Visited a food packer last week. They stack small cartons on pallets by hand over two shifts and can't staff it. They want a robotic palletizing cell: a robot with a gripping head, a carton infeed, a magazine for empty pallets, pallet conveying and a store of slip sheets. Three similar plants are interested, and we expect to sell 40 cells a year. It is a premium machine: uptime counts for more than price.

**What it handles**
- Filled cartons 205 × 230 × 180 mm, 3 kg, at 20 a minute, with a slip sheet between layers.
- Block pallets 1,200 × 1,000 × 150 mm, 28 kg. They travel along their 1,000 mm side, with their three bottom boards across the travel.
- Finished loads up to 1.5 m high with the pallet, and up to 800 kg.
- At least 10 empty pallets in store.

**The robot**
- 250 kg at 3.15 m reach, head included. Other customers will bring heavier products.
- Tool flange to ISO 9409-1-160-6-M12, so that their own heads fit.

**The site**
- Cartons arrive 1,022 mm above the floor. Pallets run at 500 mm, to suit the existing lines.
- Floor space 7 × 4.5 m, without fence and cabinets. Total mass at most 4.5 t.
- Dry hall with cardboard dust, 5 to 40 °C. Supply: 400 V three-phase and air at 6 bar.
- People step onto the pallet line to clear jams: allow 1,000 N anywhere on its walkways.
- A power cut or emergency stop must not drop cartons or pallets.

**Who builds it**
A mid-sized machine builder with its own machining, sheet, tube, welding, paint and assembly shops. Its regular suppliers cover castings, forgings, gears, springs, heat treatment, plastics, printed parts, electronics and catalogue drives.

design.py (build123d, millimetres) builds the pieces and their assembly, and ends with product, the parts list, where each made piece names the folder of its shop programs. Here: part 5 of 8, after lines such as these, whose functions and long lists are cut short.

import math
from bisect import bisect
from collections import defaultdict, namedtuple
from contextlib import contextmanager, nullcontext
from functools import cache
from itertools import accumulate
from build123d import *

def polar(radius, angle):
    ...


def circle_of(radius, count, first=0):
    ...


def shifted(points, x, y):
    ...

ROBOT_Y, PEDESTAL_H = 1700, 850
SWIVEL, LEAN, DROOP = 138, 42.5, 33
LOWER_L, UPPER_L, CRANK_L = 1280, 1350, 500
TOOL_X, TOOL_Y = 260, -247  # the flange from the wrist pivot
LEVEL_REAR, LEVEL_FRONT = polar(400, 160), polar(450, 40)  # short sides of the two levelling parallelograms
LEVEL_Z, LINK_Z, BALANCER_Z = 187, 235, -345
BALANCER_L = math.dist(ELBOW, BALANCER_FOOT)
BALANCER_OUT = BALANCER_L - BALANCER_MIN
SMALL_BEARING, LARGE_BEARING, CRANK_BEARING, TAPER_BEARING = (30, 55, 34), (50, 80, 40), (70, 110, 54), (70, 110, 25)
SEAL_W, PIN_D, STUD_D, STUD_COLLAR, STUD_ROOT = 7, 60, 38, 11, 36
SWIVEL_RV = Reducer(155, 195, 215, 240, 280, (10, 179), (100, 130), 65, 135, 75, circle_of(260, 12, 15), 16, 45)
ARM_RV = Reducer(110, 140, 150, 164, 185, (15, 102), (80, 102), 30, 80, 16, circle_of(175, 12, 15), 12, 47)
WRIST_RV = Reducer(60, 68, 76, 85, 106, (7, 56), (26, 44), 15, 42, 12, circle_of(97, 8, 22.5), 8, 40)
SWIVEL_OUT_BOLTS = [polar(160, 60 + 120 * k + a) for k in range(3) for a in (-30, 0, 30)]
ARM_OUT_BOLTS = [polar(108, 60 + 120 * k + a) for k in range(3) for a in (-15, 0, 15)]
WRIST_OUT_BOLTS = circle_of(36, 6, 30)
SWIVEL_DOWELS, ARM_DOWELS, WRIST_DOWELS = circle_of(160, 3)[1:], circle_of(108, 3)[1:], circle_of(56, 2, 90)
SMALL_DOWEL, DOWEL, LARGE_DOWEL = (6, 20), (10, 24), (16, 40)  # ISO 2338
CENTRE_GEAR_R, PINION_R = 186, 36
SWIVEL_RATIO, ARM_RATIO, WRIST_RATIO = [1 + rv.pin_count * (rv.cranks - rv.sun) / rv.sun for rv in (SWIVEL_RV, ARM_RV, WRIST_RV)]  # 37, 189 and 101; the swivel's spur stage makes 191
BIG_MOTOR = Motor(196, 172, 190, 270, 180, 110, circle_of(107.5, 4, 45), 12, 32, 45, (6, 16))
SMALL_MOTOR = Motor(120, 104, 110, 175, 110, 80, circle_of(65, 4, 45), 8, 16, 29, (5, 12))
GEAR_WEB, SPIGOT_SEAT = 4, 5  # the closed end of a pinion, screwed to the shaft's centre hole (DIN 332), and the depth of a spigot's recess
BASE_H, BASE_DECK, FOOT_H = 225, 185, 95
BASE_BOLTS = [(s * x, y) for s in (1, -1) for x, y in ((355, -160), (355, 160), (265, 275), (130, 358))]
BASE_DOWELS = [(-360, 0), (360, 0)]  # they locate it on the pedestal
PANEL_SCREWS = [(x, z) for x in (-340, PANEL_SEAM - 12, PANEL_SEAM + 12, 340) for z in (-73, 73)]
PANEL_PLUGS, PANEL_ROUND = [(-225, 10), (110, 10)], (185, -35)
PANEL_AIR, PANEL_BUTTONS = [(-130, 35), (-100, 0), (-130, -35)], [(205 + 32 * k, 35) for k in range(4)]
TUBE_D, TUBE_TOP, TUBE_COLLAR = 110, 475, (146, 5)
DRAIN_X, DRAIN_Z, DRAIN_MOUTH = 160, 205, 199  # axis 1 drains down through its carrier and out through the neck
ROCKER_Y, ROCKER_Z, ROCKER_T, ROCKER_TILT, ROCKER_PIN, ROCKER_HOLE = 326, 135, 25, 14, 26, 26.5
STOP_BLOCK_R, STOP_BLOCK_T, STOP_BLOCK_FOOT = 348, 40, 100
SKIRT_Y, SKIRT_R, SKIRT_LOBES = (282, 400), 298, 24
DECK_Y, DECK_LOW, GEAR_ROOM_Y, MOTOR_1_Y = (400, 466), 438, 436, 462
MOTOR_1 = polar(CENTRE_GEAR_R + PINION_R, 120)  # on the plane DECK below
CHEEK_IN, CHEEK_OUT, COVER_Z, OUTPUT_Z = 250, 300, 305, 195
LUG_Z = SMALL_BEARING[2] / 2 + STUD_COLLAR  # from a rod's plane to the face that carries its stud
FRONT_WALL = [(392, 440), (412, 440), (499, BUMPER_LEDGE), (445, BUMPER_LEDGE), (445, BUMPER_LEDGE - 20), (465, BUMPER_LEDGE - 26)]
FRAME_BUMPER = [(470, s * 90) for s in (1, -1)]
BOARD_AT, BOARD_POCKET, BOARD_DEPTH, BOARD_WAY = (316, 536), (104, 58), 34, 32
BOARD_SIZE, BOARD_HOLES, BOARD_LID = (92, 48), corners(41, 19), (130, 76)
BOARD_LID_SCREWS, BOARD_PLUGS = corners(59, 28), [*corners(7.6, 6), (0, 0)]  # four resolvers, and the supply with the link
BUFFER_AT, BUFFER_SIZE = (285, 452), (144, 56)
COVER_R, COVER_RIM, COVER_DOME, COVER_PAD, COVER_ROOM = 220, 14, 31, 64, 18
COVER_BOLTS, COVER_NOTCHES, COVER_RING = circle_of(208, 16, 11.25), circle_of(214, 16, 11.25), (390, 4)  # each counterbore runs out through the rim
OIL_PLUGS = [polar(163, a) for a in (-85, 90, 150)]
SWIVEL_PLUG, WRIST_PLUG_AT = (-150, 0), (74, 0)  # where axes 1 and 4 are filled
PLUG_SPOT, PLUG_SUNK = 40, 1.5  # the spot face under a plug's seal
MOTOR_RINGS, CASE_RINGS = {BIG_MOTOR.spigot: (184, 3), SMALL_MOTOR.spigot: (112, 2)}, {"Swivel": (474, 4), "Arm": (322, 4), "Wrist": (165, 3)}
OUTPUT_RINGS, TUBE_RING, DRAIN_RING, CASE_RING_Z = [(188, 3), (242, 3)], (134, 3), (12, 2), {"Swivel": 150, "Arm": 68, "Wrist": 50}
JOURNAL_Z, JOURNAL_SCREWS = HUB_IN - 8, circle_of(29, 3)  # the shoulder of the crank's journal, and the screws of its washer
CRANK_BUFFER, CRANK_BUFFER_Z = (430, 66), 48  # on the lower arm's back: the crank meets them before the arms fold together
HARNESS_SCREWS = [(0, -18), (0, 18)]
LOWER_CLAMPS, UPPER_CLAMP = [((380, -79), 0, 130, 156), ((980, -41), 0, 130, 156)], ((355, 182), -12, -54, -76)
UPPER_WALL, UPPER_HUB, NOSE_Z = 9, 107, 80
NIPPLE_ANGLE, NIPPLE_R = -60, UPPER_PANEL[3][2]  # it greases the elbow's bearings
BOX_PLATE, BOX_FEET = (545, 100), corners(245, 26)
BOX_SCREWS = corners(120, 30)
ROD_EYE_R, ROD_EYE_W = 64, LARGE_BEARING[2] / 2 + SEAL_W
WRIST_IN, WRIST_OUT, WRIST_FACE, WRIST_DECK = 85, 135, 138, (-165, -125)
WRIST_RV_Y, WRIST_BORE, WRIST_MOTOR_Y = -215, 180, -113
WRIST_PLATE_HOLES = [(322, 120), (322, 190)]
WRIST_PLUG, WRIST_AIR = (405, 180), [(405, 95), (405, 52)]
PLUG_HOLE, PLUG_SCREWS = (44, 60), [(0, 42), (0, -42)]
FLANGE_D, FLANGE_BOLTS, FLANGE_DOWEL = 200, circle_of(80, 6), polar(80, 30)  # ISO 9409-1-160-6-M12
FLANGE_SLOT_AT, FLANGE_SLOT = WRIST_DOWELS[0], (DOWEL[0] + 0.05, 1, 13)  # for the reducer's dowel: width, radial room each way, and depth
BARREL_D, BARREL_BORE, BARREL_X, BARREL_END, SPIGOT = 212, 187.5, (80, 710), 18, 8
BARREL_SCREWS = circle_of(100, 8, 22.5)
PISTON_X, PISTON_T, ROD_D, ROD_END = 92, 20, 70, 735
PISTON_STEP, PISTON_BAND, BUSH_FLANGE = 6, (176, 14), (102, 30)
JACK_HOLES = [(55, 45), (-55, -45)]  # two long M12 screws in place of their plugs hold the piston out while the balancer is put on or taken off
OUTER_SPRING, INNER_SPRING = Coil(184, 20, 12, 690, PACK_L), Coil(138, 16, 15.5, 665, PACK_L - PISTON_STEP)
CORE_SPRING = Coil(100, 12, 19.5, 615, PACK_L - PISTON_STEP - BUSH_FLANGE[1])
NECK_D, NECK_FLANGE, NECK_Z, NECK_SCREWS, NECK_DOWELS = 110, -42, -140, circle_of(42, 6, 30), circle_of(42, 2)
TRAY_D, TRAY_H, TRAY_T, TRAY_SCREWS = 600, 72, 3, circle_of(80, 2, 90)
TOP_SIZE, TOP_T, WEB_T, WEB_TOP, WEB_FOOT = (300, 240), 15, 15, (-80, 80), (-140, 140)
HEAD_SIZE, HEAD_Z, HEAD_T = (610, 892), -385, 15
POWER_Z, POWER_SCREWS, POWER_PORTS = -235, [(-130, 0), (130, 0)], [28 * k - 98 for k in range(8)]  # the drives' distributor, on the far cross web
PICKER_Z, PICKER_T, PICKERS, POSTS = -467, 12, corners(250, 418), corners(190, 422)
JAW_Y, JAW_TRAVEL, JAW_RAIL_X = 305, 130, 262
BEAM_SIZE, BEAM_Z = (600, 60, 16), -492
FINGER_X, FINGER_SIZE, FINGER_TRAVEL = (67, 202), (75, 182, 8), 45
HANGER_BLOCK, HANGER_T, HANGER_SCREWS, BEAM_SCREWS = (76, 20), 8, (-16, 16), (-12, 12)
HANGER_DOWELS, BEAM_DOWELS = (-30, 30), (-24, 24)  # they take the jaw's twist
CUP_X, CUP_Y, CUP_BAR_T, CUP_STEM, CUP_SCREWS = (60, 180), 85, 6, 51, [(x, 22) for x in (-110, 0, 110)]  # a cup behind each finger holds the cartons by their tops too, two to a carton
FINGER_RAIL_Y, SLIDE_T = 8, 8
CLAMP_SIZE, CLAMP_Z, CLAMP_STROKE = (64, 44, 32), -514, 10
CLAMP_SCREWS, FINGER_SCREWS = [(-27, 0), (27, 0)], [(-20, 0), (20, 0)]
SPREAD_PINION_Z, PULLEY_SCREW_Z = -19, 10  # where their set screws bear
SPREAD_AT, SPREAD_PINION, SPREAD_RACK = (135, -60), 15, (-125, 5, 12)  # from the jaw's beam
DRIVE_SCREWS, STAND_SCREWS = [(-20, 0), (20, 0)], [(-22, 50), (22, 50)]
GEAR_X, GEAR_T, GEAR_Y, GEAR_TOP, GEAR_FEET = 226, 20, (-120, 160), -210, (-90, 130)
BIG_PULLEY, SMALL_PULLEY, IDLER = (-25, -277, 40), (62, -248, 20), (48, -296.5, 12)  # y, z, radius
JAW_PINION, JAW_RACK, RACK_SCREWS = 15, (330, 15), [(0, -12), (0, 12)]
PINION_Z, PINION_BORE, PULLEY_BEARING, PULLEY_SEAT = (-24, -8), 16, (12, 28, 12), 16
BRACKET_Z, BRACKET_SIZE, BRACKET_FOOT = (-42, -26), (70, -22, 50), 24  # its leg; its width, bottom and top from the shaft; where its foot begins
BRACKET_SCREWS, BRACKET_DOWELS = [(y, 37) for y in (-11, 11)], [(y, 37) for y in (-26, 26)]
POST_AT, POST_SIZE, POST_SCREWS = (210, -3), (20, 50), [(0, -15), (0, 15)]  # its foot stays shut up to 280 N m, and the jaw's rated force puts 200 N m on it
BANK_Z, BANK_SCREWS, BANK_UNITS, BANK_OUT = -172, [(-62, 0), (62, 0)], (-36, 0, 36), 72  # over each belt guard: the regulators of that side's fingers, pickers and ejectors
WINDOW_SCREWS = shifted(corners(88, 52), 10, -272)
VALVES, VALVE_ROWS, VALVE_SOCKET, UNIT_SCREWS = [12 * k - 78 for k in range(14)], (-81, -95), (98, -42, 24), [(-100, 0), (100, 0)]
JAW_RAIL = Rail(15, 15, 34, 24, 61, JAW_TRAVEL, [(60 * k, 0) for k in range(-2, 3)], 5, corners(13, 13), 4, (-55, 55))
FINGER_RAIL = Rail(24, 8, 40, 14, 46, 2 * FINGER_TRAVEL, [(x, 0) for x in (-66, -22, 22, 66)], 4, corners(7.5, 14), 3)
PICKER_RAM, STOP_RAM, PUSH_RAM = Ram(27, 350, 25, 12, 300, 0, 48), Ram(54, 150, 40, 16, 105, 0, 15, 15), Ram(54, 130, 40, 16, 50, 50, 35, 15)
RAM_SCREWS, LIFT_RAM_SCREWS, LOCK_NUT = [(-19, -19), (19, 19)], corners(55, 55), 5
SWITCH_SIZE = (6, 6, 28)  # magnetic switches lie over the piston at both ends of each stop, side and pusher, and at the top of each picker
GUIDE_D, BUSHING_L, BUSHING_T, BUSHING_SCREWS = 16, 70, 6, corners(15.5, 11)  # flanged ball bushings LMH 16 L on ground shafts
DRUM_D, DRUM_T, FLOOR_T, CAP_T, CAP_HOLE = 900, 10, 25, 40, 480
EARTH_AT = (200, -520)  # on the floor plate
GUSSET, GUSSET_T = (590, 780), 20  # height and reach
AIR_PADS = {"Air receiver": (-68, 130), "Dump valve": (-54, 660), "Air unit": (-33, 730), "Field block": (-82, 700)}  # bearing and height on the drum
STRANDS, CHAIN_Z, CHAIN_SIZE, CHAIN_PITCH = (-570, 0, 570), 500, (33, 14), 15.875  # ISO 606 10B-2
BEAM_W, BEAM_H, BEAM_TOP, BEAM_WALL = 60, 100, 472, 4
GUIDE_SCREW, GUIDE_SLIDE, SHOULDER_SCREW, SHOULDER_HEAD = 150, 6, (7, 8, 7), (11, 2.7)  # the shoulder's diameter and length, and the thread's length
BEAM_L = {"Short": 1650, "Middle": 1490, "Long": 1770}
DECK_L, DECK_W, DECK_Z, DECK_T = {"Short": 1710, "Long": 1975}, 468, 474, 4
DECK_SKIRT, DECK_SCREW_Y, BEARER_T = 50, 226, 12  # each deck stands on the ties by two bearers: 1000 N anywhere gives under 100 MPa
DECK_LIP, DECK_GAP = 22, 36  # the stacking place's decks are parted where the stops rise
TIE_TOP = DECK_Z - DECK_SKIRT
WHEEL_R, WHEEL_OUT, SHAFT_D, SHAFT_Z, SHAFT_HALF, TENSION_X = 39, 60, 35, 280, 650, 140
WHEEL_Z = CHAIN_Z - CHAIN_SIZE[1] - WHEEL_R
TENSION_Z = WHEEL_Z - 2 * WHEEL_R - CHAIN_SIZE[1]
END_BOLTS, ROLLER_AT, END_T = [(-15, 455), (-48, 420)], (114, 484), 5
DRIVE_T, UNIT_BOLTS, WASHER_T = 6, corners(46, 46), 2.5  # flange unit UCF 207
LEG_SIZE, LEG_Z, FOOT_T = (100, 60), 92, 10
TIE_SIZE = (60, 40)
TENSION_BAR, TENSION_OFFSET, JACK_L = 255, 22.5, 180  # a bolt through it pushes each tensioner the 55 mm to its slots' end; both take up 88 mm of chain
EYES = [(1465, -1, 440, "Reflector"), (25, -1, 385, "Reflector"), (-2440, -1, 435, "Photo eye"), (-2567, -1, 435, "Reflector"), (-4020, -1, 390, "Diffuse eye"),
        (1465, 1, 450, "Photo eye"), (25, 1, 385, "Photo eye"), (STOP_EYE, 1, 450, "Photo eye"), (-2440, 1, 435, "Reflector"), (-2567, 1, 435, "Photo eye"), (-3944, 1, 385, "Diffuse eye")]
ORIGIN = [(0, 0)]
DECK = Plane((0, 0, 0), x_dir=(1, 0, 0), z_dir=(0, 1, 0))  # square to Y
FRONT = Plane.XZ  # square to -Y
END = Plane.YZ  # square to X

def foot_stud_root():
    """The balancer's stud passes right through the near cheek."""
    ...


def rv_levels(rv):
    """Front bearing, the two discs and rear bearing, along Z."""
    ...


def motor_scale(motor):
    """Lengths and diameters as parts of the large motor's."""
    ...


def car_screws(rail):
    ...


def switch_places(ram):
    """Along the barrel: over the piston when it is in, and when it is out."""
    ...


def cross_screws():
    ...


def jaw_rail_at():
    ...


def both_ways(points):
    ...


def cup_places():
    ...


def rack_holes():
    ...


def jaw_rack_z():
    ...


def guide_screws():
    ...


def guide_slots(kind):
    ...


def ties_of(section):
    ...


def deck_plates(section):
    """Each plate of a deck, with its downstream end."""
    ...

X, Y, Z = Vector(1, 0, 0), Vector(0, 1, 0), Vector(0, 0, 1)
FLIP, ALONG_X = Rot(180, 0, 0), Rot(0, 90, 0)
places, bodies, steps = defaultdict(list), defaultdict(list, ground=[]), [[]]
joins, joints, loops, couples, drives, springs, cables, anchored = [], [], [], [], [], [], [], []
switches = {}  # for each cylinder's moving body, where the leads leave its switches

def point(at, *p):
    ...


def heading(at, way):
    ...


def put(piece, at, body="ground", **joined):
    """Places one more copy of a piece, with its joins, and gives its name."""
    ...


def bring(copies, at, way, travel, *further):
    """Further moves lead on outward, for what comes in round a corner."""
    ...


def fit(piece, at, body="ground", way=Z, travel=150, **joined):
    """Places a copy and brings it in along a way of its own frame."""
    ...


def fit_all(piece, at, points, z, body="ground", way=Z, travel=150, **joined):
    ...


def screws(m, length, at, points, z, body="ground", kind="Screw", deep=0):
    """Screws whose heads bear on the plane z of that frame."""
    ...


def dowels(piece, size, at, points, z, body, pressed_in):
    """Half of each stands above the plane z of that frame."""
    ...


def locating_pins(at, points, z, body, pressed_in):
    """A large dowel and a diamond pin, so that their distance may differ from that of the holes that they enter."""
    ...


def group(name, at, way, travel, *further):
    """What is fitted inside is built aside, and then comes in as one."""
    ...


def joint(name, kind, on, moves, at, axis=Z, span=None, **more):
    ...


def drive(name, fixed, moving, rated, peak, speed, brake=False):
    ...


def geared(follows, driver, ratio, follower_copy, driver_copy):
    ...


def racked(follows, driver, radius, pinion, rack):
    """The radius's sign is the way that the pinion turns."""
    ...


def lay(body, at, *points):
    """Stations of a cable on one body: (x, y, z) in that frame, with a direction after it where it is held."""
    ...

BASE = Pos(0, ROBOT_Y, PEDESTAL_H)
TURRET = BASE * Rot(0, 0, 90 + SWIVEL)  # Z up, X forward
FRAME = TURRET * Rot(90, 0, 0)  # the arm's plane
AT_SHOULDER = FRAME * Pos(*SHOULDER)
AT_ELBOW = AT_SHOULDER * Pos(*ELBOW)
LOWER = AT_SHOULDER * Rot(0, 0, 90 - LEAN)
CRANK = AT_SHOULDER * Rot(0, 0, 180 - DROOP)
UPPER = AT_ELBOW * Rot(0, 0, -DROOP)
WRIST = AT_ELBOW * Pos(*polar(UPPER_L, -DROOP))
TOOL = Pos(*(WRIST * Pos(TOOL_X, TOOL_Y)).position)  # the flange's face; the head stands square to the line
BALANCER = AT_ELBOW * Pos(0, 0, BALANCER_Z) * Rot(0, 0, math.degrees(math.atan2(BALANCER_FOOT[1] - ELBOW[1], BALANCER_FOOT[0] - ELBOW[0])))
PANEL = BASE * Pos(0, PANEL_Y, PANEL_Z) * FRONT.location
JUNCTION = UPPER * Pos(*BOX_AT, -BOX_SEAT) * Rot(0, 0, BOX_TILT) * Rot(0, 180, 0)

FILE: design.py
MOTORS = {1: TURRET * Pos(*MOTOR_1, MOTOR_1_Y) * Rot(0, 0, 180), 2: AT_SHOULDER * Pos(0, 0, -COVER_Z - COVER_PAD) * Rot(0, 180, 0),
          3: AT_SHOULDER * Pos(0, 0, COVER_Z + COVER_PAD), 4: WRIST * Pos(TOOL_X, WRIST_MOTOR_Y) * DECK.location * Rot(0, 0, 180)}


def bearing(size, at, inner_body, outer_body, housing, way=-Z, travel=120):
    outer = put(f"{size} outer race", at, outer_body, press=housing)
    inner = put(f"{size} inner race", at, inner_body)
    bring([outer, inner], at, way, travel)
    return inner


def close_pivot(size, at, pin_body, eye_body, eye_copy):
    """Washer, screw and cover on the -Z side of a pivot's bearing; the screw goes in with thread locker."""
    width, t, m, length = (SMALL_BEARING[2], 7, 10, 25) if size == "Small" else (LARGE_BEARING[2], 9, 12, 30)
    out = at * FLIP * Pos(0, 0, width / 2)
    fit(f"{size} end washer", out, pin_body, travel=30)
    screws(m, length, out, ORIGIN, t, pin_body, "Countersunk screw")
    fit(f"{size} pivot cover", out, eye_body, travel=30, press=eye_copy)


def pin_fork(piece, at, grip, body, fork, inner_rings):
    """A pin from +Z, its sleeve and screw from -Z."""
    fit(piece, at, body, travel=300, press=[fork, *inner_rings])
    out = at * FLIP * Pos(0, 0, grip)
    fit("Pin sleeve", out, body, travel=90)
    screws(12, 30, out, ORIGIN, 59, body)


def face_ring(size, at, body):
    """An O-ring in the groove of a face that looks toward -Z."""
    fit("O-ring {}x{}".format(*size), at * Pos(0, 0, 0.3 * size[1]), body, -Z, 60)


def reducer(name, rv, case_at, output_at, case_body, output_body, travel, way, more=()):
    levels = rv_levels(rv)
    case, carrier = put(f"{name} pin ring", case_at, case_body), put(f"{name} carrier", output_at, output_body)
    inside = [put(f"{name} oil seal", case_at, case_body), *[put(f"{name} main bearing", case_at * Pos(0, 0, low), case_body) for low, _ in levels[::3]],
              *[put(f"{name} disc", output_at * Pos(0, 0, low) * Rot(0, 0, 120 * k), output_body) for k, (low, _) in enumerate(levels[1:3])]]
    cranks = [put(f"{name} crankshaft", output_at * Pos(*p), output_body) for p in circle_of(rv.cranks, 3)]
    with group(f"reducer of {output_body}", case_at, way, travel):
        bring([case, carrier, *inside, *cranks, *more], case_at, way, travel)
        seal = put("O-ring {}x{}".format(*CASE_RINGS[name]), case_at * Pos(0, 0, CASE_RING_Z[name]), case_body)
        steps[-1].append({"put": [seal], "in_place": "opened"})
        for size, z in {"Swivel": [(TUBE_RING, TUBE_COLLAR[1])], "Arm": [(size, 0) for size in OUTPUT_RINGS], "Wrist": []}[name]:
            face_ring(size, output_at * Pos(0, 0, z), output_body)
        if rv is WRIST_RV:
            dowels("Dowel", DOWEL, output_at * Pos(*FLANGE_SLOT_AT) * FLIP, ORIGIN, 0, output_body, carrier)  # with the carrier's back on the anvil
    return cranks[0]


def servo(axis, size, motor, body, gear, screw):
    """A motor with its pinion keyed and screwed on, sealed on its seat."""
    at, (k, _), turning = MOTORS[axis], motor_scale(motor), f"rotor {axis}"
    fixed = [put(f"{size} motor {part}", at, body) for part in ("stator", "frame", "brake", "resolver", "cap")]
    fixed += [put(f"{size} motor bearing", at * Pos(0, 0, z * k), body) for z in (6, 162)]
    rotor = put(f"{size} motor rotor", at, turning)
    with group(f"motor {axis}", at, Z, 120):
        bring([*fixed, rotor], at, Z, 120)
        face_ring(MOTOR_RINGS[motor.spigot], at, body)
        bring([gear], at, -Z, 60)
        screws(*motor.centre, at * FLIP, ORIGIN, motor.nose + GEAR_WEB, turning)
        if motor is BIG_MOTOR:
            for piece, x in (("Power bush", 13), ("Signal bush", -13)):
                fit(piece, at * Pos(-x if axis == 3 else x, -motor.cap / 2, 242) * DECK.location, body, -Z, 20, press=fixed[4])
    screws(motor.bolt, screw, at, motor.bolts, round(20 * k), body)
    joint(turning, "hinge", body, turning, at)
    return fixed[0], rotor


def plug(piece, at, xy, body):
    fit(piece, at * Pos(*xy, 4), body, travel=60)
    screws(4, 12, at * Pos(*xy), PLUG_SCREWS, 9, body)


def bulkheads(piece, at, points, body):
    fit_all(piece, at, points, 4, body, travel=40)
    fit_all("Nut M16", at * FLIP, [(x, -y) for x, y in points], 0, body, travel=30)


def build_swivel():
    output = Pos(0, 0, BASE_H)
    locating_pins(BASE, BASE_DOWELS, 0, "ground", "Pedestal top-1")
    with group("turret", BASE, Z, 300):
        frame = fit("Turning frame", FRAME, "frame")
        fit("Stop ring", TURRET, "frame", -Z, glue=frame)  # on flange sealant, and bolted
        gear, pinion = put("Centre gear", BASE * output, "centre gear"), put("Swivel pinion", MOTORS[1], "rotor 1")
        crank = reducer("Swivel", SWIVEL_RV, TURRET * output, BASE * output, "frame", "ground", 260, -Z, [gear])
        screws(16, 100, TURRET * FLIP, SWIVEL_RV.bolts, -BASE_H - SWIVEL_RV.flange_z[0], "frame")
        face_ring(DRAIN_RING, BASE * output * Pos(DRAIN_X, 0), "ground")
        rear = TURRET * Rot(0, 0, 180) * Pos(0, 0, sum(SKIRT_Y) / 2)
        fit("Stop block", rear * Pos(0, 0, -STOP_BLOCK_T / 2), "frame", X, 40)
        screws(16, 55, rear * END.location, ORIGIN, STOP_BLOCK_R, "frame", "Bolt")
        with group("base", BASE, -Z, 300):
            base = fit("Base", BASE)
            fit("Cable tube", BASE, travel=60)
            locating_pins(BASE, SWIVEL_DOWELS, BASE_H, "ground", base)
            fit("Taper plug", BASE * Pos(DRAIN_MOUTH, 0, DRAIN_Z) * END.location, travel=30)
            pivot = BASE * Pos(0, ROCKER_Y, ROCKER_Z) * Rot(0, 0, 180) * FRONT.location
            fit("Stop rocker", pivot * Rot(0, 0, -ROCKER_TILT), "stop rocker", travel=80)
            fit("Rocker pin", pivot, travel=90, press=base)
            joint("stop rocker", "hinge", "ground", "stop rocker", pivot, span=[0, 2 * ROCKER_TILT])
        screws(20, 70, BASE * FLIP, SWIVEL_OUT_BOLTS, -BASE_DECK)
        fit("Tube seal", TURRET * Pos(0, 0, DECK_Y[1]) * FLIP, "frame", -Z, 40, press=frame)
        fit_all("Oil plug", TURRET, [SWIVEL_PLUG], DECK_Y[1] - PLUG_SUNK, "frame", travel=30)
    screws(24, 130, BASE, BASE_BOLTS, FOOT_H - 2, kind="Bolt")
    drive("axis 1", *servo(1, "Big", BIG_MOTOR, "frame", pinion, 35), 4900, 12000, 95, True)
    joint("axis 1", "hinge", "ground", "frame", BASE * output, span=[-180 - SWIVEL, 180 - SWIVEL])
    joint("centre gear", "hinge", "frame", "centre gear", BASE * Pos(0, 0, DECK_Y[0]))
    geared("centre gear", "axis 1", -SWIVEL_RATIO, gear, crank)
    geared("rotor 1", "centre gear", -CENTRE_GEAR_R / PINION_R, pinion, gear)
    fit_all("Bumper", TURRET, FRAME_BUMPER, FRONT_WALL[2][1], "frame", travel=40)
    fit("Frame plug", FRAME * Pos(*BUFFER_AT, -CHEEK_OUT), "frame", -Z, 40, glue=frame)

    with group("user panel", PANEL, Z, 160):
        fit("User panel", PANEL)
        plug("Power plug", PANEL, PANEL_PLUGS[0], "ground")
        bulkheads("Air coupling", PANEL, PANEL_AIR, "ground")
    with group("connector panel", PANEL, Z, 160):
        fit("Connector panel", PANEL)
        plug("Power plug", PANEL, PANEL_PLUGS[1], "ground")
        bulkheads("Signal plug", PANEL, [PANEL_ROUND], "ground")
        bulkheads("Brake button", PANEL, PANEL_BUTTONS, "ground")
    screws(6, 16, PANEL, PANEL_SCREWS, 4)

    fit("Board grommet", FRAME * Pos(*BOARD_AT, -CHEEK_IN) * FLIP, "frame", -Z, 40, press=frame)
    inward = FRAME * Pos(*BOARD_AT, -COVER_Z - 4)
    with group("measurement board", inward, -Z, 80):
        lid = fit("Board lid", inward, "frame")
        fit_all("Standoff", inward, BOARD_HOLES, 0, "frame", -Z, 20, press=lid)
        fit("Measurement board", inward * Pos(0, 0, 8), "frame", travel=20)
        screws(3, 8, inward, BOARD_HOLES, 9.6, "frame")
    screws(4, 10, inward * FLIP, BOARD_LID_SCREWS, 0, "frame")
    return frame


def fit_clamp(piece, arm, clamp, body, length, *route):
    """A harness clamp comes to its pad through the hollow arm, and is screwed from outside."""
    xy, angle, inner, outer = clamp
    at = arm * Pos(*xy, inner) * Rot(0, 0, angle) * (FLIP if inner > 0 else Pos())
    bring([put(piece, at, body)], arm, route[0].normalized(), route[0].length, *route[1:])
    screws(10, length, at * FLIP, HARNESS_SCREWS, abs(outer - inner), body)


def build_shoulder():
    with group("lower arm and crank", AT_SHOULDER, Y, 700):
        lower = fit("Lower arm", LOWER, "lower arm")
        for clamp, route in zip(LOWER_CLAMPS, ((Vector(1060, 80),), (X * 460,))):
            fit_clamp("Long harness clamp", LOWER, clamp, "lower arm", 40, -Z * 45, *route)
        fit_all("Bumper", LOWER * DECK.location, [(CRANK_BUFFER[0], s * CRANK_BUFFER_Z) for s in (-1, 1)], CRANK_BUFFER[1] + 1, "lower arm", travel=40)
        support = bearing("Crank", LOWER * Pos(0, 0, JOURNAL_Z - CRANK_BEARING[2] / 2), "crank", "lower arm", lower)
        crank = fit("Crank", CRANK, "crank", travel=380, press=support)
        end = CRANK * Pos(0, 0, JOURNAL_Z - CRANK_BEARING[2]) * FLIP
        fit("Journal washer", end, "crank", travel=60)
        screws(6, 20, end, JOURNAL_SCREWS, 6, "crank", deep=30)
        for link, body, copy in ((LOWER * FLIP, "lower arm", lower), (CRANK, "crank", crank)):
            locating_pins(link, ARM_DOWELS, OUTPUT_Z, body, copy)
    sides = {2: (AT_SHOULDER * Rot(0, 180, 0), LOWER * FLIP, "lower arm", 1), 3: (AT_SHOULDER, CRANK, "crank", -1)}
    for axis, (outward, link, link_body, hand) in sides.items():
        case, output, cover = outward * Pos(0, 0, OUTPUT_Z), link * Pos(0, 0, OUTPUT_Z), outward * Pos(0, 0, COVER_Z)
        gear = put("Arm input gear", MOTORS[axis], f"rotor {axis}")
        planet = reducer("Arm", ARM_RV, case, output, "frame", link_body, 200, Z)
        screws(12, 35, case, ARM_RV.bolts, ARM_RV.flange_z[1], "frame")
        screws(16, 120, output, ARM_OUT_BOLTS, ARM_RV.length - 18, link_body)
        fit("Cover ring", cover * Pos(0, 0, 1.6), "frame", travel=40)
        fit("Gearbox cover", cover, "frame", travel=60)
        screws(10, 30, cover, COVER_BOLTS, COVER_RIM, "frame")
        fit_all("Drain plug", cover, OIL_PLUGS[:1], COVER_DOME - PLUG_SUNK, "frame", travel=30)
        fit_all("Oil plug", cover, OIL_PLUGS[1:], COVER_DOME - PLUG_SUNK, "frame", travel=30)
        drive(f"axis {axis}", *servo(axis, "Big", BIG_MOTOR, "frame", gear, 35), 4800, 12000, 95, True)
        geared(f"rotor {axis}", f"axis {axis}", hand * ARM_RATIO, gear, planet)
    # The arms keep 20 to 160 degrees between them, so each axis runs its whole range with the other near its middle
    joint("axis 2", "hinge", "frame", "lower arm", AT_SHOULDER * Pos(0, 0, -OUTPUT_Z), -Z, [-42 - LEAN, 85 - LEAN], after={"axis 3": 22 - DROOP})
    joint("axis 3", "hinge", "frame", "crank", AT_SHOULDER * Pos(0, 0, OUTPUT_Z), -Z, [-20 - DROOP, 120 - DROOP], after={"axis 2": 50 - LEAN})
    return lower, crank


def build_upper_arm(lower, crank):
    with group("upper arm", UPPER, Y, 500):
        upper = fit("Upper arm", UPPER, "upper arm")
        fit("Wrist spacer", UPPER * Pos(UPPER_L, 0), "wrist")
        fit("Elbow spacer", UPPER, "lower arm", travel=200)
        fit("Grease nipple", UPPER * Rot(0, 0, NIPPLE_ANGLE) * Pos(NIPPLE_R, 0) * END.location, "upper arm", travel=30)
        fit_clamp("Short harness clamp", UPPER, UPPER_CLAMP, "upper arm", 40, Z * 15, X * 165 - Y * 12, -Z * 170)
        cones, rollers = [], []
        for side in (UPPER, UPPER * FLIP):
            cones.append(bearing("Taper", side * Pos(0, 0, UPPER_HUB - SEAL_W - TAPER_BEARING[2] / 2), "lower arm", "upper arm", upper, Z))
            fit("Elbow seal", side * Pos(0, 0, UPPER_HUB) * FLIP, "upper arm", -Z, 30, press=upper)
            rollers.append(bearing("Large", side * Pos(UPPER_L, 0, NOSE_Z - SEAL_W - LARGE_BEARING[2] / 2), "wrist", "upper arm", upper, Z))
            fit("Pivot seal", side * Pos(UPPER_L, 0, NOSE_Z) * FLIP, "upper arm", -Z, 30, press=upper)
    elbow_shaft = fit("Elbow shaft", AT_ELBOW, "lower arm", -Z, 480, press=[lower, *cones])
    fit("Elbow sleeve", AT_ELBOW, "lower arm", travel=180)
    joint("elbow", "hinge", "lower arm", "upper arm", AT_ELBOW, -Z)

    rod_at = AT_SHOULDER * Pos(*polar(CRANK_L, 180 - DROOP)) * Rot(0, 0, 90 - LEAN)
    ends = [(rod_at, "crank", crank), (rod_at * Pos(LOWER_L, 0), "upper arm", upper)]
    with group("drive rod", CRANK, X, 300):
        rod, rings = fit("Drive rod", rod_at, "drive rod"), []
        for at, pin_body, _ in ends:
            rings.append(bearing("Large", at, pin_body, "drive rod", rod))
            fit("Pivot seal", at * Pos(0, 0, -ROD_EYE_W), "drive rod", -Z, 30, press=rod)
    for (at, pin_body, fork), inner in zip(ends, rings):
        pin_fork("Rod pin", at, LARGE_BEARING[2] / 2, pin_body, fork, [inner])
    joint("drive rod", "hinge", "crank", "drive rod", rod_at, -Z)
    loops.append({"between": ["drive rod", "upper arm"], "at": point(ends[1][0]), "axis": heading(FRAME, -Z)})

    with group("junction box", JUNCTION, Z, 100):
        fit("Box plate", JUNCTION, "upper arm")
        fit("Junction box", JUNCTION * Pos(0, 0, 4), "upper arm")
        screws(5, 12, JUNCTION * FLIP, BOX_SCREWS, 0, "upper arm")
    screws(8, 20, JUNCTION, BOX_FEET, 4, "upper arm")
    return elbow_shaft, rollers


def build_wrist(rollers):
    case, output = WRIST * Pos(TOOL_X, WRIST_RV_Y) * DECK.location, TOOL * Pos(0, 0, WRIST_RV_Y - TOOL_Y)
    with group("wrist", UPPER, X, 300):
        housing = fit("Wrist housing", WRIST, "wrist")
        fit("Wrist motor flange", case, "wrist", -Z)
        gear = put("Wrist input gear", MOTORS[4], "rotor 4")
        planet = reducer("Wrist", WRIST_RV, case, output, "wrist", "head", 120, -Z)
        screws(8, 40, case * FLIP, WRIST_RV.bolts, -WRIST_RV.flange_z[0], "wrist")
        fit("Taper plug", output * FLIP, "head", travel=30)
        fit("Tool flange", TOOL, "head", -Z)
        screws(12, 30, TOOL * FLIP, WRIST_OUT_BOLTS, -20, "head")
        fit_all("Taper plug", case, [WRIST_PLUG_AT], WRIST_MOTOR_Y - WRIST_RV_Y, "wrist", travel=30)
        drive("axis 4", *servo(4, "Small", SMALL_MOTOR, "wrist", gear, 25), 770, 1900, 240, True)
        sheet = WRIST * Pos(0, 0, WRIST_IN - 4)
        with group("wrist panel", sheet, -Z, 100):
            fit("Wrist panel", sheet, "wrist")
            facing = sheet * Pos(0, 0, 4) * FLIP
            plug("User plug", facing, (WRIST_PLUG[0], -WRIST_PLUG[1]), "wrist")
            bulkheads("Air coupling", facing, [(x, -y) for x, y in WRIST_AIR], "wrist")
        screws(8, 20, facing, [(x, -y) for x, y in WRIST_PLATE_HOLES], 4, "wrist")
    pin_fork("Wrist pin", WRIST * FLIP, NOSE_Z - SEAL_W, "wrist", housing, rollers)
    joint("wrist", "hinge", "upper arm", "wrist", WRIST, -Z)
    joint("axis 4", "hinge", "wrist", "head", output, span=[-300, 300])
    geared("rotor 4", "axis 4", WRIST_RATIO, gear, planet)
    return housing


def level_rod(rod, tube, *ends):
    """A rod with its two bearings, which goes onto the stud of its first end; each end is a place, a body and its stud. Gives the eyes."""
    (start, on, _), (finish, other, _) = ends
    with group(rod, start, -Z, 60):
        pipe = fit(tube, start * ALONG_X, rod)
        eyes = [fit("Rod eye", at, rod, -X, 60, weld=pipe) for at, _, _ in ends]
        for (at, body, stud), eye_copy in zip(ends, eyes):
            joins.append([stud, bearing("Small", at, body, rod, eye_copy), "press"])
    joint(rod, "hinge", on, rod, start, -Z)
    loops.append({"between": [rod, other], "at": point(finish), "axis": heading(FRAME, -Z)})
    return eyes


def build_levelling(frame, housing, elbow_shaft):
    """Two parallelograms in series keep the flange level. The studs are pressed into the bare castings' seats first; each bearing is then pushed on by its inner ring, and closed."""
    link_at, plane = AT_ELBOW * Pos(0, 0, LINK_Z), Pos(0, 0, LEVEL_Z)
    low = AT_SHOULDER * Pos(*LEVEL_REAR) * plane * Rot(0, 0, 90 - LEAN)
    high = AT_ELBOW * Pos(*LEVEL_FRONT) * plane * Rot(0, 0, -DROOP)
    low_end, high_end = low * Pos(LOWER_L, 0) * Rot(0, 0, 180), high * Pos(UPPER_L, 0) * Rot(0, 180, 0)
    stud = lambda at, body, casting: (at, body, fit("Link stud", at, body, -Z, 50, press=casting))
    on_frame, on_wrist = stud(low, "frame", frame), stud(high_end, "wrist", housing)
    with group("elbow link", link_at, Z, 100):
        link = fit("Elbow link", link_at, "link")
        rear, front = stud(low_end, "link", link), stud(high, "link", link)
        joins.append([bearing("Large", link_at, "lower arm", "link", link, Z), elbow_shaft, "press"])
        eyes = level_rod("upper level rod", "Upper level tube", front, on_wrist)
        close_pivot("Small", high, "link", "upper level rod", eyes[0])
    close_pivot("Small", high_end, "wrist", "upper level rod", eyes[1])
    close_pivot("Large", link_at * FLIP, "lower arm", "link", link)
    for (at, body, _), eye_copy in zip((on_frame, rear), level_rod("lower level rod", "Lower level tube", on_frame, rear)):
        close_pivot("Small", at, body, "lower level rod", eye_copy)
    joint("link", "hinge", "lower arm", "link", link_at, -Z)


def build_balancer(frame, elbow_shaft):
    """It is closed in a press, jacked out to the distance of its two pins, and pushed onto them by its bearings' inner rings."""
    axis = BALANCER * END.location
    rod_at, foot = axis * Pos(0, 0, BALANCER_OUT), BALANCER * Pos(BALANCER_L, 0) * Rot(0, 0, 180)
    face = PISTON_X + PISTON_T + BALANCER_OUT
    stud, behind = fit("Balancer stud", foot, "frame", -Z, 90, press=frame), foot * Pos(0, 0, LUG_Z + foot_stud_root())
    fit("Large end washer", behind, "frame", travel=30)
    screws(12, 30, behind, ORIGIN, 9, "frame", "Countersunk screw")
    with group("balancer", BALANCER, -Z, 110):
        end = fit("Balancer end", axis, "barrel")
        fit("Rod bush", axis, "barrel", -Z, press=end)
        fit("Rod wiper", axis * Pos(0, 0, BARREL_X[1] + BARREL_END) * FLIP, "barrel", -Z, 30, press=end)
        fit("Piston rod", rod_at, "piston", -Z, 700)
        for piece, start, coil in (("Core spring", face + PISTON_STEP, CORE_SPRING), ("Inner spring", face + PISTON_STEP, INNER_SPRING), ("Outer spring", face, OUTER_SPRING)):
            copy = fit(piece, axis * Pos(0, 0, start), "barrel", -Z, 600)
            springs.append({"copy": copy, "from": ["piston", point(axis, 0, 0, start)], "to": ["barrel", point(axis, 0, 0, start + coil.fitted)]})
        fit("Piston band", rod_at, "piston", -Z, 40, press=fit("Piston", rod_at, "piston", -Z))
        screws(20, 50, rod_at * FLIP, ORIGIN, -PISTON_X - 8, "piston")
        fit("Balancer barrel", axis, "barrel", -Z, 700)
        screws(6, 20, axis, BARREL_SCREWS, BARREL_X[1] + 10, "barrel")
        head = fit("Balancer lug", BALANCER, "barrel", -X, weld=fit("Balancer head", axis, "barrel", -Z))
        screws(6, 20, axis * FLIP, BARREL_SCREWS, 10 - BARREL_X[0], "barrel")
        fit_all("Jack plug", axis * FLIP, [(x, -y) for x, y in JACK_HOLES], BARREL_END - BARREL_X[0], "barrel", travel=30)
        joins.append([bearing("Large", BALANCER, "lower arm", "barrel", head), elbow_shaft, "press"])
        fit("Rod stud", rod_at * Pos(0, 0, ROD_END + 38), "piston")
        with group("balancer foot", foot, -X, 60):
            eye_copy = fit("Balancer eye", foot, "piston")
            fit("Rod end", foot * END.location, "piston", weld=eye_copy)
        joins.append([stud, bearing("Large", foot, "frame", "piston", eye_copy), "press"])
    close_pivot("Large", foot, "frame", "piston", eye_copy)
    close_pivot("Large", BALANCER, "lower arm", "barrel", head)
    joint("balancer", "hinge", "lower arm", "barrel", BALANCER, -Z)
    joint("balancer stroke", "slide", "barrel", "piston", axis * Pos(0, 0, BARREL_X[1]))
    loops.append({"between": ["piston", "frame"], "at": point(foot), "axis": heading(FRAME, -Z)})


def build_arm():
    frame = build_swivel()
    elbow_shaft, rollers = build_upper_arm(*build_shoulder())
    build_levelling(frame, build_wrist(rollers), elbow_shaft)
    build_balancer(frame, elbow_shaft)


def guide(name, rail, at, offset, fixed, moving):
    """A rail along X of that frame with its carriages; gives the middle of their tops."""
    parts = [put(f"{name} rail", at, fixed), *[put(f"{name} carriage", at * Pos(offset + x, 0), moving) for x in rail.cars]]
    bring(parts, at, Z, 80)
    return at * Pos(offset, 0, rail.car_h)


def cylinder(name, ram, at, fixed, moving, way=-Z, travel=120, switch_side=0):
    """switch_side: the bearing of the wall that carries its switches."""
    parts = [put(f"{name} cylinder", at, fixed), put(f"{name} rod", at * Pos(0, 0, ram.out), moving)]
    seats = [at * Rot(0, 0, switch_side) * Pos(ram.side / 2, 0, z) * ALONG_X for z in switch_places(ram)]
    bring(parts + [put(f"{name} switch", seat_at, fixed) for seat_at in seats], at, way, travel)
    switches[moving] = [lay(fixed, seat_at, (0, 0, SWITCH_SIZE[0], Z), (0, 0, 26)) for seat_at in seats]
    drive(moving, *parts, *[round(bar * 0.1 * math.pi * ram.bore ** 2 / 4) for bar in (5, 6)], 200)
    joint(moving, "slide", fixed, moving, at, span=[-ram.out, ram.stroke - ram.out])
    return at * Pos(0, 0, ram.out + ram.reach)


def lock_nut(tip, body, travel=30):
    """Gives the face that the rod's load lies on."""
    fit("Lock nut", tip, body, travel=travel)
    return tip * Pos(0, 0, LOCK_NUT)


def ball_bushings(at, points):
    fit_all("Ball bushing", at, points, 0, travel=40)
    screws(4, 12, at, [p for xy in points for p in shifted(BUSHING_SCREWS, *xy)], BUSHING_T, deep=BUSHING_L)


def head_drive(at, fixed, turning, turn=0):
    parts = [put(f"Drive {part}", at, fixed) for part in ("gearhead", "motor", "electronics")] + [put("Drive output", at * Rot(0, 0, turn), turning)]
    bring(parts, at, Z, 60)
    joint(turning, "hinge", fixed, turning, at)
    return parts[0], parts[-1]


def keyed_on(piece, at, body, way, d, z, **joined):
    """A wheel on a flatted shaft of that diameter, with its set screw."""
    wheel = fit(piece, at, body, way, 30, **joined)
    fit("Set screw", at * Pos(0.4 * d + 8, 0, z) * END.location, body, travel=3 * d)
    return wheel


def clamp_finger(at, on, name, length):
    parts = [put("Clamp cylinder", at, on), put("Clamp plunger", at, name)]
    bring(parts, at, -Z, 60)
    screws(5, length, at * FLIP, CLAMP_SCREWS, CLAMP_SIZE[2], on)
    face = at * Pos(0, CLAMP_SIZE[1] / 2 + 9, -CLAMP_SIZE[2] / 2) * FRONT.location * Rot(0, 180, 0)
    fit("Finger", face, name, travel=40)
    screws(5, 16, face, FINGER_SCREWS, FINGER_SIZE[2], name)
    joint(name, "slide", on, name, at * Pos(0, 0, -CLAMP_SIZE[2] / 2), Y, [0, CLAMP_STROKE])
    drive(name, *parts, 175, 215, 100)

def build_jaw(side, jaw):
    """The rails and hangers for one row of four fingers; side is the head's frame, turned so that the row lies at -Y."""
    hangers = []
    for (x, y), turn in zip(jaw_rail_at(), (-90, 90)):
        rail = side * Pos(x, y, HEAD_Z) * Rot(0, 0, turn) * FLIP
        middle = guide("Jaw", JAW_RAIL, rail, -turn / 90 * JAW_TRAVEL / 2, "head", jaw)
        top = middle * Pos(-turn / 90 * JAW_RAIL.cars[-1], 0)
        screws(5, 25, rail * FLIP, JAW_RAIL.holes, HEAD_T, "head")
        with group(f"{jaw} hanger {turn}", top, Z, 40):
            fit("Hanger block", top if turn > 0 else top * Pos(0, 0, HANGER_BLOCK[1]) * Rot(0, 180, 0), jaw)
            face = top * Pos(0, BEAM_SIZE[0] / 2 - JAW_RAIL_X) * DECK.location * Rot(0, 0, 180)
            hangers.append(fit("Jaw hanger", face, jaw, travel=30))
            screws(8, 20, face, [(x, HANGER_BLOCK[1] / 2) for x in HANGER_SCREWS], HANGER_T, jaw)
            fit_all("Small dowel", face, [(x, HANGER_BLOCK[1] / 2) for x in HANGER_DOWELS], HANGER_T - SMALL_DOWEL[1], jaw, travel=25, press=hangers[-1])
        screws(4, 25, middle, car_screws(JAW_RAIL), HANGER_BLOCK[1], jaw)
    joint(jaw, "slide", "head", jaw, side * Pos(JAW_RAIL_X, -JAW_Y, HEAD_Z - 12), Y, [0, JAW_TRAVEL])
    return side * Pos(0, -JAW_Y, BEAM_Z), hangers


def build_fingers(jaw, beam, hangers):
    t = BEAM_SIZE[2]
    with group(jaw, beam, -Z, 340, -Y * 450):
        fit("Jaw beam", beam, jaw)
        fit("Rack post", beam * Pos(*POST_AT, -BEAM_Z), jaw)
        screws(8, 35, beam * Pos(*POST_AT) * FLIP, POST_SCREWS, 0, jaw, "Countersunk screw")
        fit("Cup bar", beam * Pos(0, 0, t), jaw)
        screws(5, 16, beam, CUP_SCREWS, t + CUP_BAR_T, jaw)
        fit_all("Cup stem", beam, cup_places(), t - CUP_STEM, jaw, -Z, 30)
        fit_all("Suction cup", beam * FLIP, [(x, -y) for x, y in cup_places()], CUP_STEM - t, jaw, travel=30)
        for s, hand in ((-1, "left"), (1, "right")):
            spread, outer = f"{jaw} {hand} spread", beam * Pos(s * FINGER_X[1], 0)
            top = guide("Finger", FINGER_RAIL, outer * Pos(0, FINGER_RAIL_Y) * FLIP, 0, jaw, spread)
            screws(4, 20, outer * Pos(0, FINGER_RAIL_Y), FINGER_RAIL.holes, t, jaw)
            slide = outer * Pos(0, 0, CLAMP_Z - BEAM_Z) * (Pos(0, 0, SLIDE_T) * Rot(0, 180, 0) if s < 0 else Pos())
            fit("Finger slide", slide, spread, -Z * s, 40)
            screws(3, 12, top, FINGER_RAIL.car_holes, SLIDE_T, spread, "Countersunk screw")
            bar = outer * Pos(s * sum(SPREAD_RACK[:2]) / 2, rack_holes()[0][1], CLAMP_Z - BEAM_Z + SLIDE_T)
            rack = fit("Finger rack", bar, spread, -Y, 40)
            screws(3, 16, bar * FLIP, [(-40, 0), (40, 0)], SLIDE_T, spread)
            stand = beam * Pos(s * SPREAD_AT[0], SPREAD_AT[1], t)
            mesh = -s * math.degrees((FINGER_X[1] + sum(SPREAD_RACK[:2]) / 2 - SPREAD_AT[0]) / SPREAD_PINION)
            with group(spread + " drive", stand, Z, 60):
                fit("Drive stand", stand, jaw)
                case, output = head_drive(stand * Pos(0, 0, 8), jaw, spread + " pinion", mesh)
                screws(5, 16, stand * FLIP, DRIVE_SCREWS, 0, jaw)
                gear = keyed_on("Finger pinion", stand * Pos(0, 0, 8) * Rot(0, 0, mesh), spread + " pinion", -Z, 10, SPREAD_PINION_Z)
            screws(5, 16, stand, shifted(STAND_SCREWS, 0, -8), 8, jaw)
            joint(spread, "slide", jaw, spread, top, X * s, [-FINGER_TRAVEL, FINGER_TRAVEL])
            racked(spread + " pinion", spread, -s * SPREAD_PINION, gear, rack)
            drive(spread, case, output, 540, 1200, 150, True)
            inner = beam * Pos(s * FINGER_X[0], -6, CLAMP_Z - BEAM_Z)
            fit("Finger spacer", inner, jaw, -Z, 30)
            clamp_finger(inner, jaw, f"{jaw} {hand} inner finger", 65)
            clamp_finger(outer * Pos(0, -6, CLAMP_Z - BEAM_Z), spread, f"{jaw} {hand} outer finger", 40)
    for s, hanger in zip((-1, 1), hangers):
        face = beam * Pos(s * (BEAM_SIZE[0] / 2 + HANGER_T), 0, t / 2) * Rot(0, 0, 90 - 90 * s) * END.location
        screws(8, 25, face, [(y, 0) for y in BEAM_SCREWS], 0, jaw)
        fit_all("Small dowel", face, [(y, 0) for y in BEAM_DOWELS], -SMALL_DOWEL[1], jaw, travel=25, press=hanger)


def rack_seat(side):
    return side * Pos(*POST_AT) * Pos(0, -JAW_Y, jaw_rack_z())


def build_jaw_drive(side, jaw):
    """A servo drive, a 2:1 belt and a pinion on the jaw's rack."""
    inner, wheel, motor = side * Pos(GEAR_X, 0) * END.location, jaw + " pinion", jaw + " motor"
    big, small = inner * Pos(*BIG_PULLEY[:2]), inner * Pos(*SMALL_PULLEY[:2]) * Rot(0, 0, 90)
    with group(jaw + " drive", side, X, 300):
        wall, first = fit("Gear plate", inner, "head"), big * Pos(0, 0, GEAR_T - PULLEY_SEAT + PULLEY_BEARING[2] / 2)
        race = [put("Pulley bearing outer", first, "head", glue=wall), put("Pulley bearing inner", first, wheel)]
        bring(race, big, Z, 40)
        axle = fit("Pulley shaft", big, wheel, -Z, 80, press=race[1])
        gear = fit("Jaw pinion", big, wheel, -Z, 40, press=axle)
        dowels("Small dowel", SMALL_DOWEL, big * Rot(0, 180, 0), BRACKET_DOWELS, 0, "head", wall)
        bracket, second = fit("Pinion bracket", big, "head", -Z, 30), big * Pos(0, 0, BRACKET_Z[1] - PULLEY_BEARING[2] / 2)
        screws(6, 55, big * Rot(0, 180, 0), BRACKET_SCREWS, -BRACKET_Z[0], "head")
        bring([put("Pulley bearing outer", second, "head", glue=bracket), put("Pulley bearing inner", second, wheel, press=axle)], big, -Z, 30)
        case, output = head_drive(small * FLIP, "head", motor)
        screws(5, 25, small, DRIVE_SCREWS, GEAR_T - 6, "head")
        pulleys = [keyed_on("Small pulley", small * Pos(0, 0, GEAR_T), motor, Z, 10, PULLEY_SCREW_Z)]
        pulleys.insert(0, keyed_on("Large pulley", big * Pos(0, 0, GEAR_T), wheel, Z, 12, PULLEY_SCREW_Z, press=axle))
        belt = put("Timing belt", inner * Pos(0, 0, GEAR_T + 4), "head")
        steps[-1].append({"put": [belt], "in_place": "wound"})
        fit("Belt roller", inner * Pos(*IDLER[:2], GEAR_T), "head", travel=40)
        rack = fit("Jaw rack", rack_seat(side), jaw, -Z, 30)
        fit("Rack guide", inner * Pos(0, 0, -24), "head", -Z, 40)
        screws(5, 40, inner * Rot(0, 180, 0), [(-y, z) for y, z in guide_screws()], 24, "head")
        with group(jaw + " guard", inner, Z, 70):
            fit("Belt guard", inner * Pos(0, 0, GEAR_T + 26), "head")
            fit("Guard window", inner * Pos(0, 0, GEAR_T + 24), "head", -Z, 60)
            screws(3, 8, inner, WINDOW_SCREWS, GEAR_T + 27.5, "head")
            fit_all("Nut M3", inner * FLIP, [(y, -z) for y, z in WINDOW_SCREWS], -GEAR_T - 24, "head", travel=60)
        screws(4, 10, side, [(GEAR_X + GEAR_T / 2, y) for y in GEAR_FEET], GEAR_TOP + 1.5, "head")
    screws(8, 30, side * FLIP, [(GEAR_X + GEAR_T / 2, -y) for y in GEAR_FEET], -HEAD_Z, "head")
    joint(wheel, "hinge", "head", wheel, big * Pos(0, 0, GEAR_T - 8))
    couples.append({"follows": motor, "drive": wheel, "between": pulleys, "belt": belt})
    racked(wheel, jaw, JAW_PINION, gear, rack)
    drive(jaw, case, output, 1080, 2400, 150, True)


def build_head_mount(sides):
    """Neck, cable tray, and the box of top plate and four webs with the valves and distributors."""
    neck = fit("Head neck", TOOL, "head")
    fit("Dowel", TOOL * Pos(*FLANGE_DOWEL, -14), "head", travel=40, press=neck)
    dowels("Dowel", DOWEL, TOOL * FLIP, NECK_DOWELS, -NECK_Z, "head", neck)
    with group("cable tray", TOOL, -Z, 200):
        floor = fit("Tray floor", TOOL * Pos(0, 0, NECK_FLANGE - TRAY_T), "head")
        fit("Tray rim", TOOL * Pos(0, 0, NECK_FLANGE - TRAY_T), "head", weld=floor)
    screws(6, 16, TOOL * FLIP, TRAY_SCREWS, TRAY_T - NECK_FLANGE, "head")
    fit("Top plate", TOOL * Pos(0, 0, NECK_Z - TOP_T), "head", -Z)
    screws(10, 30, TOOL * FLIP, NECK_SCREWS, TOP_T - NECK_Z, "head")
    webs = [side * Pos(TOP_SIZE[0] / 2, 0) * END.location for side in sides]
    faces = [side * Pos(0, -TOP_SIZE[1] / 2) * FRONT.location for side in sides]
    for web in webs:
        fit("Web plate", web, "head")
        screws(8, 30, web, [(y, NECK_Z - TOP_T / 2) for y in WEB_TOP], WEB_T, "head")
    for face in faces:
        fit("Cross web", face * Pos(0, 0, -WEB_T), "head")
    for web in webs:
        screws(8, 30, web, cross_screws(), WEB_T, "head")
        bank = web * Pos(0, BANK_Z, WEB_T)
        fit("Regulator bank", bank, "head", travel=100)
        screws(6, 20, bank, BANK_SCREWS, 6, "head")
    for piece, face, holes in (("Valve terminal", faces[0] * Pos(0, NECK_Z - TOP_T / 2), UNIT_SCREWS), ("Link master", faces[1] * Pos(0, NECK_Z - TOP_T / 2), UNIT_SCREWS),
                               ("Drive distributor", faces[1] * Pos(0, POWER_Z), POWER_SCREWS)):
        fit(piece, face, "head")
        screws(6, 20, face, holes, 8, "head")


def build_head():
    """It is built whole on a bench; its flange bolts go in from the side, under the tray, and are turned with a spanner."""
    sides = {"near jaw": TOOL, "far jaw": TOOL * Rot(0, 0, 180)}
    with group("head", TOOL, -Z, 30):
        fit("Head frame", TOOL * Pos(0, 0, HEAD_Z), "head")
        with group("head mount", TOOL, Z, 100):
            build_head_mount(sides.values())
        screws(8, 30, TOOL * FLIP, both_ways([((TOP_SIZE[0] + WEB_T) / 2, y) for y in WEB_FOOT]), -HEAD_Z, "head")
        for jaw, side in sides.items():
            build_jaw_drive(side, jaw)
        beams = {jaw: build_jaw(side, jaw) for jaw, side in sides.items()}
        fit_all("Frame post", TOOL, POSTS, 0, "head", -Z)
        screws(8, 30, TOOL, POSTS, HEAD_Z + HEAD_T, "head")
        fit("Picker frame", TOOL * Pos(0, 0, PICKER_Z), "head", -Z)
        screws(8, 30, TOOL * FLIP, POSTS, -PICKER_Z, "head")
        for k, xy in enumerate(PICKERS):
            tip = cylinder("Picker", PICKER_RAM, TOOL * Pos(*xy, PICKER_Z + PICKER_T) * FLIP, "head", f"picker {k + 1}", travel=170, switch_side=180 * (xy[0] > 0))
            fit("Suction cup", tip, f"picker {k + 1}", travel=30)
        for jaw, side in sides.items():
            build_fingers(jaw, *beams[jaw])
            screws(6, 25, rack_seat(side), RACK_SCREWS, JAW_RACK[1], jaw)
    for s in (-1, 1):
        bolts = [put("Bolt M12x60", TOOL * Pos(x, y, NECK_FLANGE - TRAY_T) * FLIP, "head") for x, y in FLANGE_BOLTS if s * x > 0]
        bring(bolts, TOOL, -Z, 62, X * s * 350)


WORLD = Pos()
ACROSS = FRONT.location  # X along the line, Y up, Z toward the near side


def build_pedestal():
    at = Pos(0, ROBOT_Y)
    floor = fit("Floor plate", at)
    anchored.append(floor)
    drum = fit("Pedestal drum", at * Pos(0, 0, FLOOR_T), weld=floor)
    for angle in (45, 135, 225, 315):
        fit("Gusset", at * Rot(0, 0, angle) * ACROSS * Pos(0, 0, -GUSSET_T / 2), way=X, weld=[floor, drum])
    fit("Pedestal top", at * Pos(0, 0, PEDESTAL_H - CAP_T), weld=drum)
    fit("Earth lug", at * Pos(*EARTH_AT, FLOOR_T), travel=30)
    screws(10, 20, at, [EARTH_AT], FLOOR_T + 2, kind="Bolt")
    for piece in AIR_PADS:
        fit("Mounting pad", pad_face(piece), weld=drum)


def pad_face(piece):
    angle, z = AIR_PADS[piece]
    return Pos(0, ROBOT_Y) * Rot(0, 0, angle) * Pos(DRUM_D / 2, 0, z) * END.location


def stand(piece, at, **joined):
    return fit(piece, at * Pos(0, 0, LEG_Z), way=-Z, **joined)


def level(legs, piece="Levelling spindle"):
    """Spindle and foot under each leg."""
    for leg, at in legs:
        screw = fit(piece, at, way=-Z, travel=40, press=leg)
        anchored.append(fit("Foot", at, way=-Z, travel=20, press=screw))


def tension_bars(section, y):
    """Both of a strand's bars, with their holes on its outer side."""
    return [Pos(section.drive + s * TENSION_BAR, y, TENSION_Z) * Rot(0, 0, 90 - 90 * s) * END.location * Rot(0, 0, 180 * ((y > 0) != (s > 0))) for s in (-1, 1)]


def build_conveyor(section):
    first, turning = section.end - BEAM_L[section.kind], section.name + " shaft"
    kinds = {y: "Middle" if (section.kind, y) == ("Short", 0) else section.kind for y in STRANDS}
    beams, legs = {}, []
    with group(section.name, WORLD, Z, 900):
        for y in STRANDS:
            beams[y] = fit(f"{kinds[y]} beam", Pos(first, y, BEAM_TOP) * FLIP)
            legs += [(stand("Conveyor leg", Pos(x, y), weld=beams[y]), Pos(x, y)) for x in section.legs]
            walls = []
            for s in (-1, 1):
                at = Pos(section.drive, y + s * BEAM_W / 2 + (s > 0) * DRIVE_T) * ACROSS
                bolts = UNIT_BOLTS if s * y > 0 else UNIT_BOLTS[1:3] if (y, s) == (0, 1) else []
                with group(f"{section.name} plate {y} {s}", at, -Y, 150) if bolts else nullcontext():
                    walls.append(fit("Drive plate", at, way=-Y, weld=beams[y]))
                    if bolts:
                        fit_all("Weld nut", at, shifted(bolts, 0, SHAFT_Z), DRIVE_T if s > 0 else -10, way=Z * s, travel=20, weld=walls[-1])
            for at in tension_bars(section, y):
                fit("Tension bar", at, travel=30, weld=walls)
        for near, far in zip(STRANDS, STRANDS[1:]):
            for x in ties_of(section):
                fit("Conveyor tie", Pos(x, far - BEAM_W / 2, TIE_TOP - TIE_SIZE[1] / 2) * ACROSS, way=Y, weld=[beams[near], beams[far]])
        for x, side, z, _ in EYES:
            if first < x < section.end:
                stalk_pad(x, side * (STRANDS[2] + BEAM_W / 2), z, side, beams[side * STRANDS[2]])
        if section.name == "magazine":
            fit("Leg brace", Pos(section.legs[0] + LEG_SIZE[0] / 2, STRANDS[0], LEG_Z + 62) * END.location, way=-X, weld=[leg for leg, _ in legs[:2]])
        if section.name == "stacking":
            build_station(beams)
        for y in STRANDS:
            start = Pos(first, y)
            fit(f"{kinds[y]} guide channel", start * Pos(0, 0, BEAM_TOP))
            fit(f"{kinds[y]} chain guide", start * Pos(0, 0, BEAM_TOP + 2))
            screws(4, 20, start, [(GUIDE_SCREW, 0)], CHAIN_Z - CHAIN_SIZE[1], kind="Countersunk screw")
            fit_all("Shoulder screw", start, guide_slots(kinds[y]), BEAM_TOP + 2, travel=30)
        level(legs)
        axle = Pos(section.drive, 0, SHAFT_Z) * ACROSS
        sprockets = [fit("Drive sprocket", axle * Pos(0, 0, y), turning, X, 330) for y in STRANDS]
        motor = axle * Pos(0, 0, -BEAM_W / 2 - DRIVE_T) * FLIP
        parts = [put("Conveyor gearmotor", motor), put("Gearmotor hub", motor, turning)]
        bring(parts, motor, Y, 300)
        screws(12, 30, motor, UNIT_BOLTS[1:3], 12, deep=150)
        shaft_copy = fit("Drive shaft", axle * Rot(0, 90, 0), turning, X, 1400, press=[*sprockets, parts[1]])
        for side in (axle, axle * Rot(0, 180, 0)):
            face = side * Pos(0, 0, STRANDS[2] + BEAM_W / 2 + DRIVE_T)
            bring([put("Flange unit", face), put("Flange unit ring", face, turning, press=shaft_copy)], face, Z, 60)
            screws(12, 30, face, UNIT_BOLTS, 14, kind="Bolt")
        joint(turning, "hinge", "ground", turning, axle)
        drive(turning, *parts, 130, 260, 250)
        for y in STRANDS:
            strand, last = Pos(0, y) * ACROSS, first + BEAM_L[kinds[y]]
            tension = [(section.drive + s * TENSION_X, TENSION_Z) for s in (-1, 1)]
            for xy, way in zip(tension, (-X, X)):
                bring([put("Idler wheel", strand * Pos(*xy))], strand, -Y, 90, way * 180, Z * (-150 if y > 0 else 150))
            fit_all("Washer M12", strand, tension, BEAM_W / 2 + DRIVE_T, travel=20)
            screws(12, 90, strand, tension, BEAM_W / 2 + DRIVE_T + WASHER_T, kind="Bolt")
            fit_all("Washer M12", strand, tension, -BEAM_W / 2 - DRIVE_T - WASHER_T, way=-Z, travel=20)
            fit_all("Nut M12", strand, tension, -BEAM_W / 2 - DRIVE_T - WASHER_T - 10.8, way=-Z, travel=20)
            for at, way in zip(tension_bars(section, y), (-X, X)):
                fit("Lock nut", at * Pos(TENSION_OFFSET, 0, 10), travel=20)
                jack = put(f"Bolt M10x{JACK_L}", at * Pos(TENSION_OFFSET, 0, TENSION_X + 12 + JACK_L - TENSION_BAR))
                bring([jack], WORLD, way, TENSION_BAR - TENSION_X + 8, -Z * 40)
            for end, s in ((strand * Pos(last, 0), 1), (strand * Pos(first, 0) * Rot(0, 180, 0), -1)):
                fit_all("Beam spacer", end, END_BOLTS, 0, way=-Y, travel=100)
                fit("End plate", end * Pos(0, 0, -END_T - BEAM_W / 2 if s > 0 else BEAM_W / 2), way=-Z * s, travel=20)
                fit("Idler wheel", end * Pos(WHEEL_OUT, WHEEL_Z), way=Z * s, travel=70)
                if s > 0:
                    fit("Transfer roller", end * Pos(*ROLLER_AT), travel=80)
                fit("End plate", end * Pos(0, 0, BEAM_W / 2 if s > 0 else -END_T - BEAM_W / 2), way=Z * s, travel=20)
                heads = strand * Pos(last if s > 0 else first, 0)
                for m, length, holes in ((8, 80, END_BOLTS), (12, 85, [(WHEEL_OUT, WHEEL_Z)])):
                    screws(m, length, heads, [(s * x, z) for x, z in holes], BEAM_W / 2 + END_T, kind="Bolt")
                    fit_all(f"Nut M{m}", heads * FLIP, [(s * x, -z) for x, z in holes], BEAM_W / 2 + END_T, travel=20)
            loop = put(f"{kinds[y]} chain", strand * Pos(last, 0, -CHAIN_SIZE[0] / 2))
            steps[-1].append({"put": [loop], "in_place": "threaded"})
        for y in (-STRANDS[2] / 2, STRANDS[2] / 2):
            with group(f"{section.name} deck {y}", WORLD, Z, 250):
                bearers = fit_all(f"{section.kind} bearer", Pos(section.deck, y), [(0, s * DECK_SCREW_Y) for s in (-1, 1)], TIE_TOP)
                sheets = [fit(f"{name} tread plate", Pos(x, y, DECK_Z), weld=bearers) for name, x in deck_plates(section)]
                for x, sheet in ((-DECK_T / 2, sheets[0]), (DECK_T / 2 - DECK_L[section.kind], sheets[-1])):
                    fit("Deck lip", Pos(section.deck + x, y, DECK_Z - DECK_LIP), way=-Z, weld=sheet)
            for x in ties_of(section):
                screws(6, 55, Pos(x, y, TIE_TOP) * FLIP, [(0, s * DECK_SCREW_Y) for s in (-1, 1)], TIE_SIZE[1], deep=60)
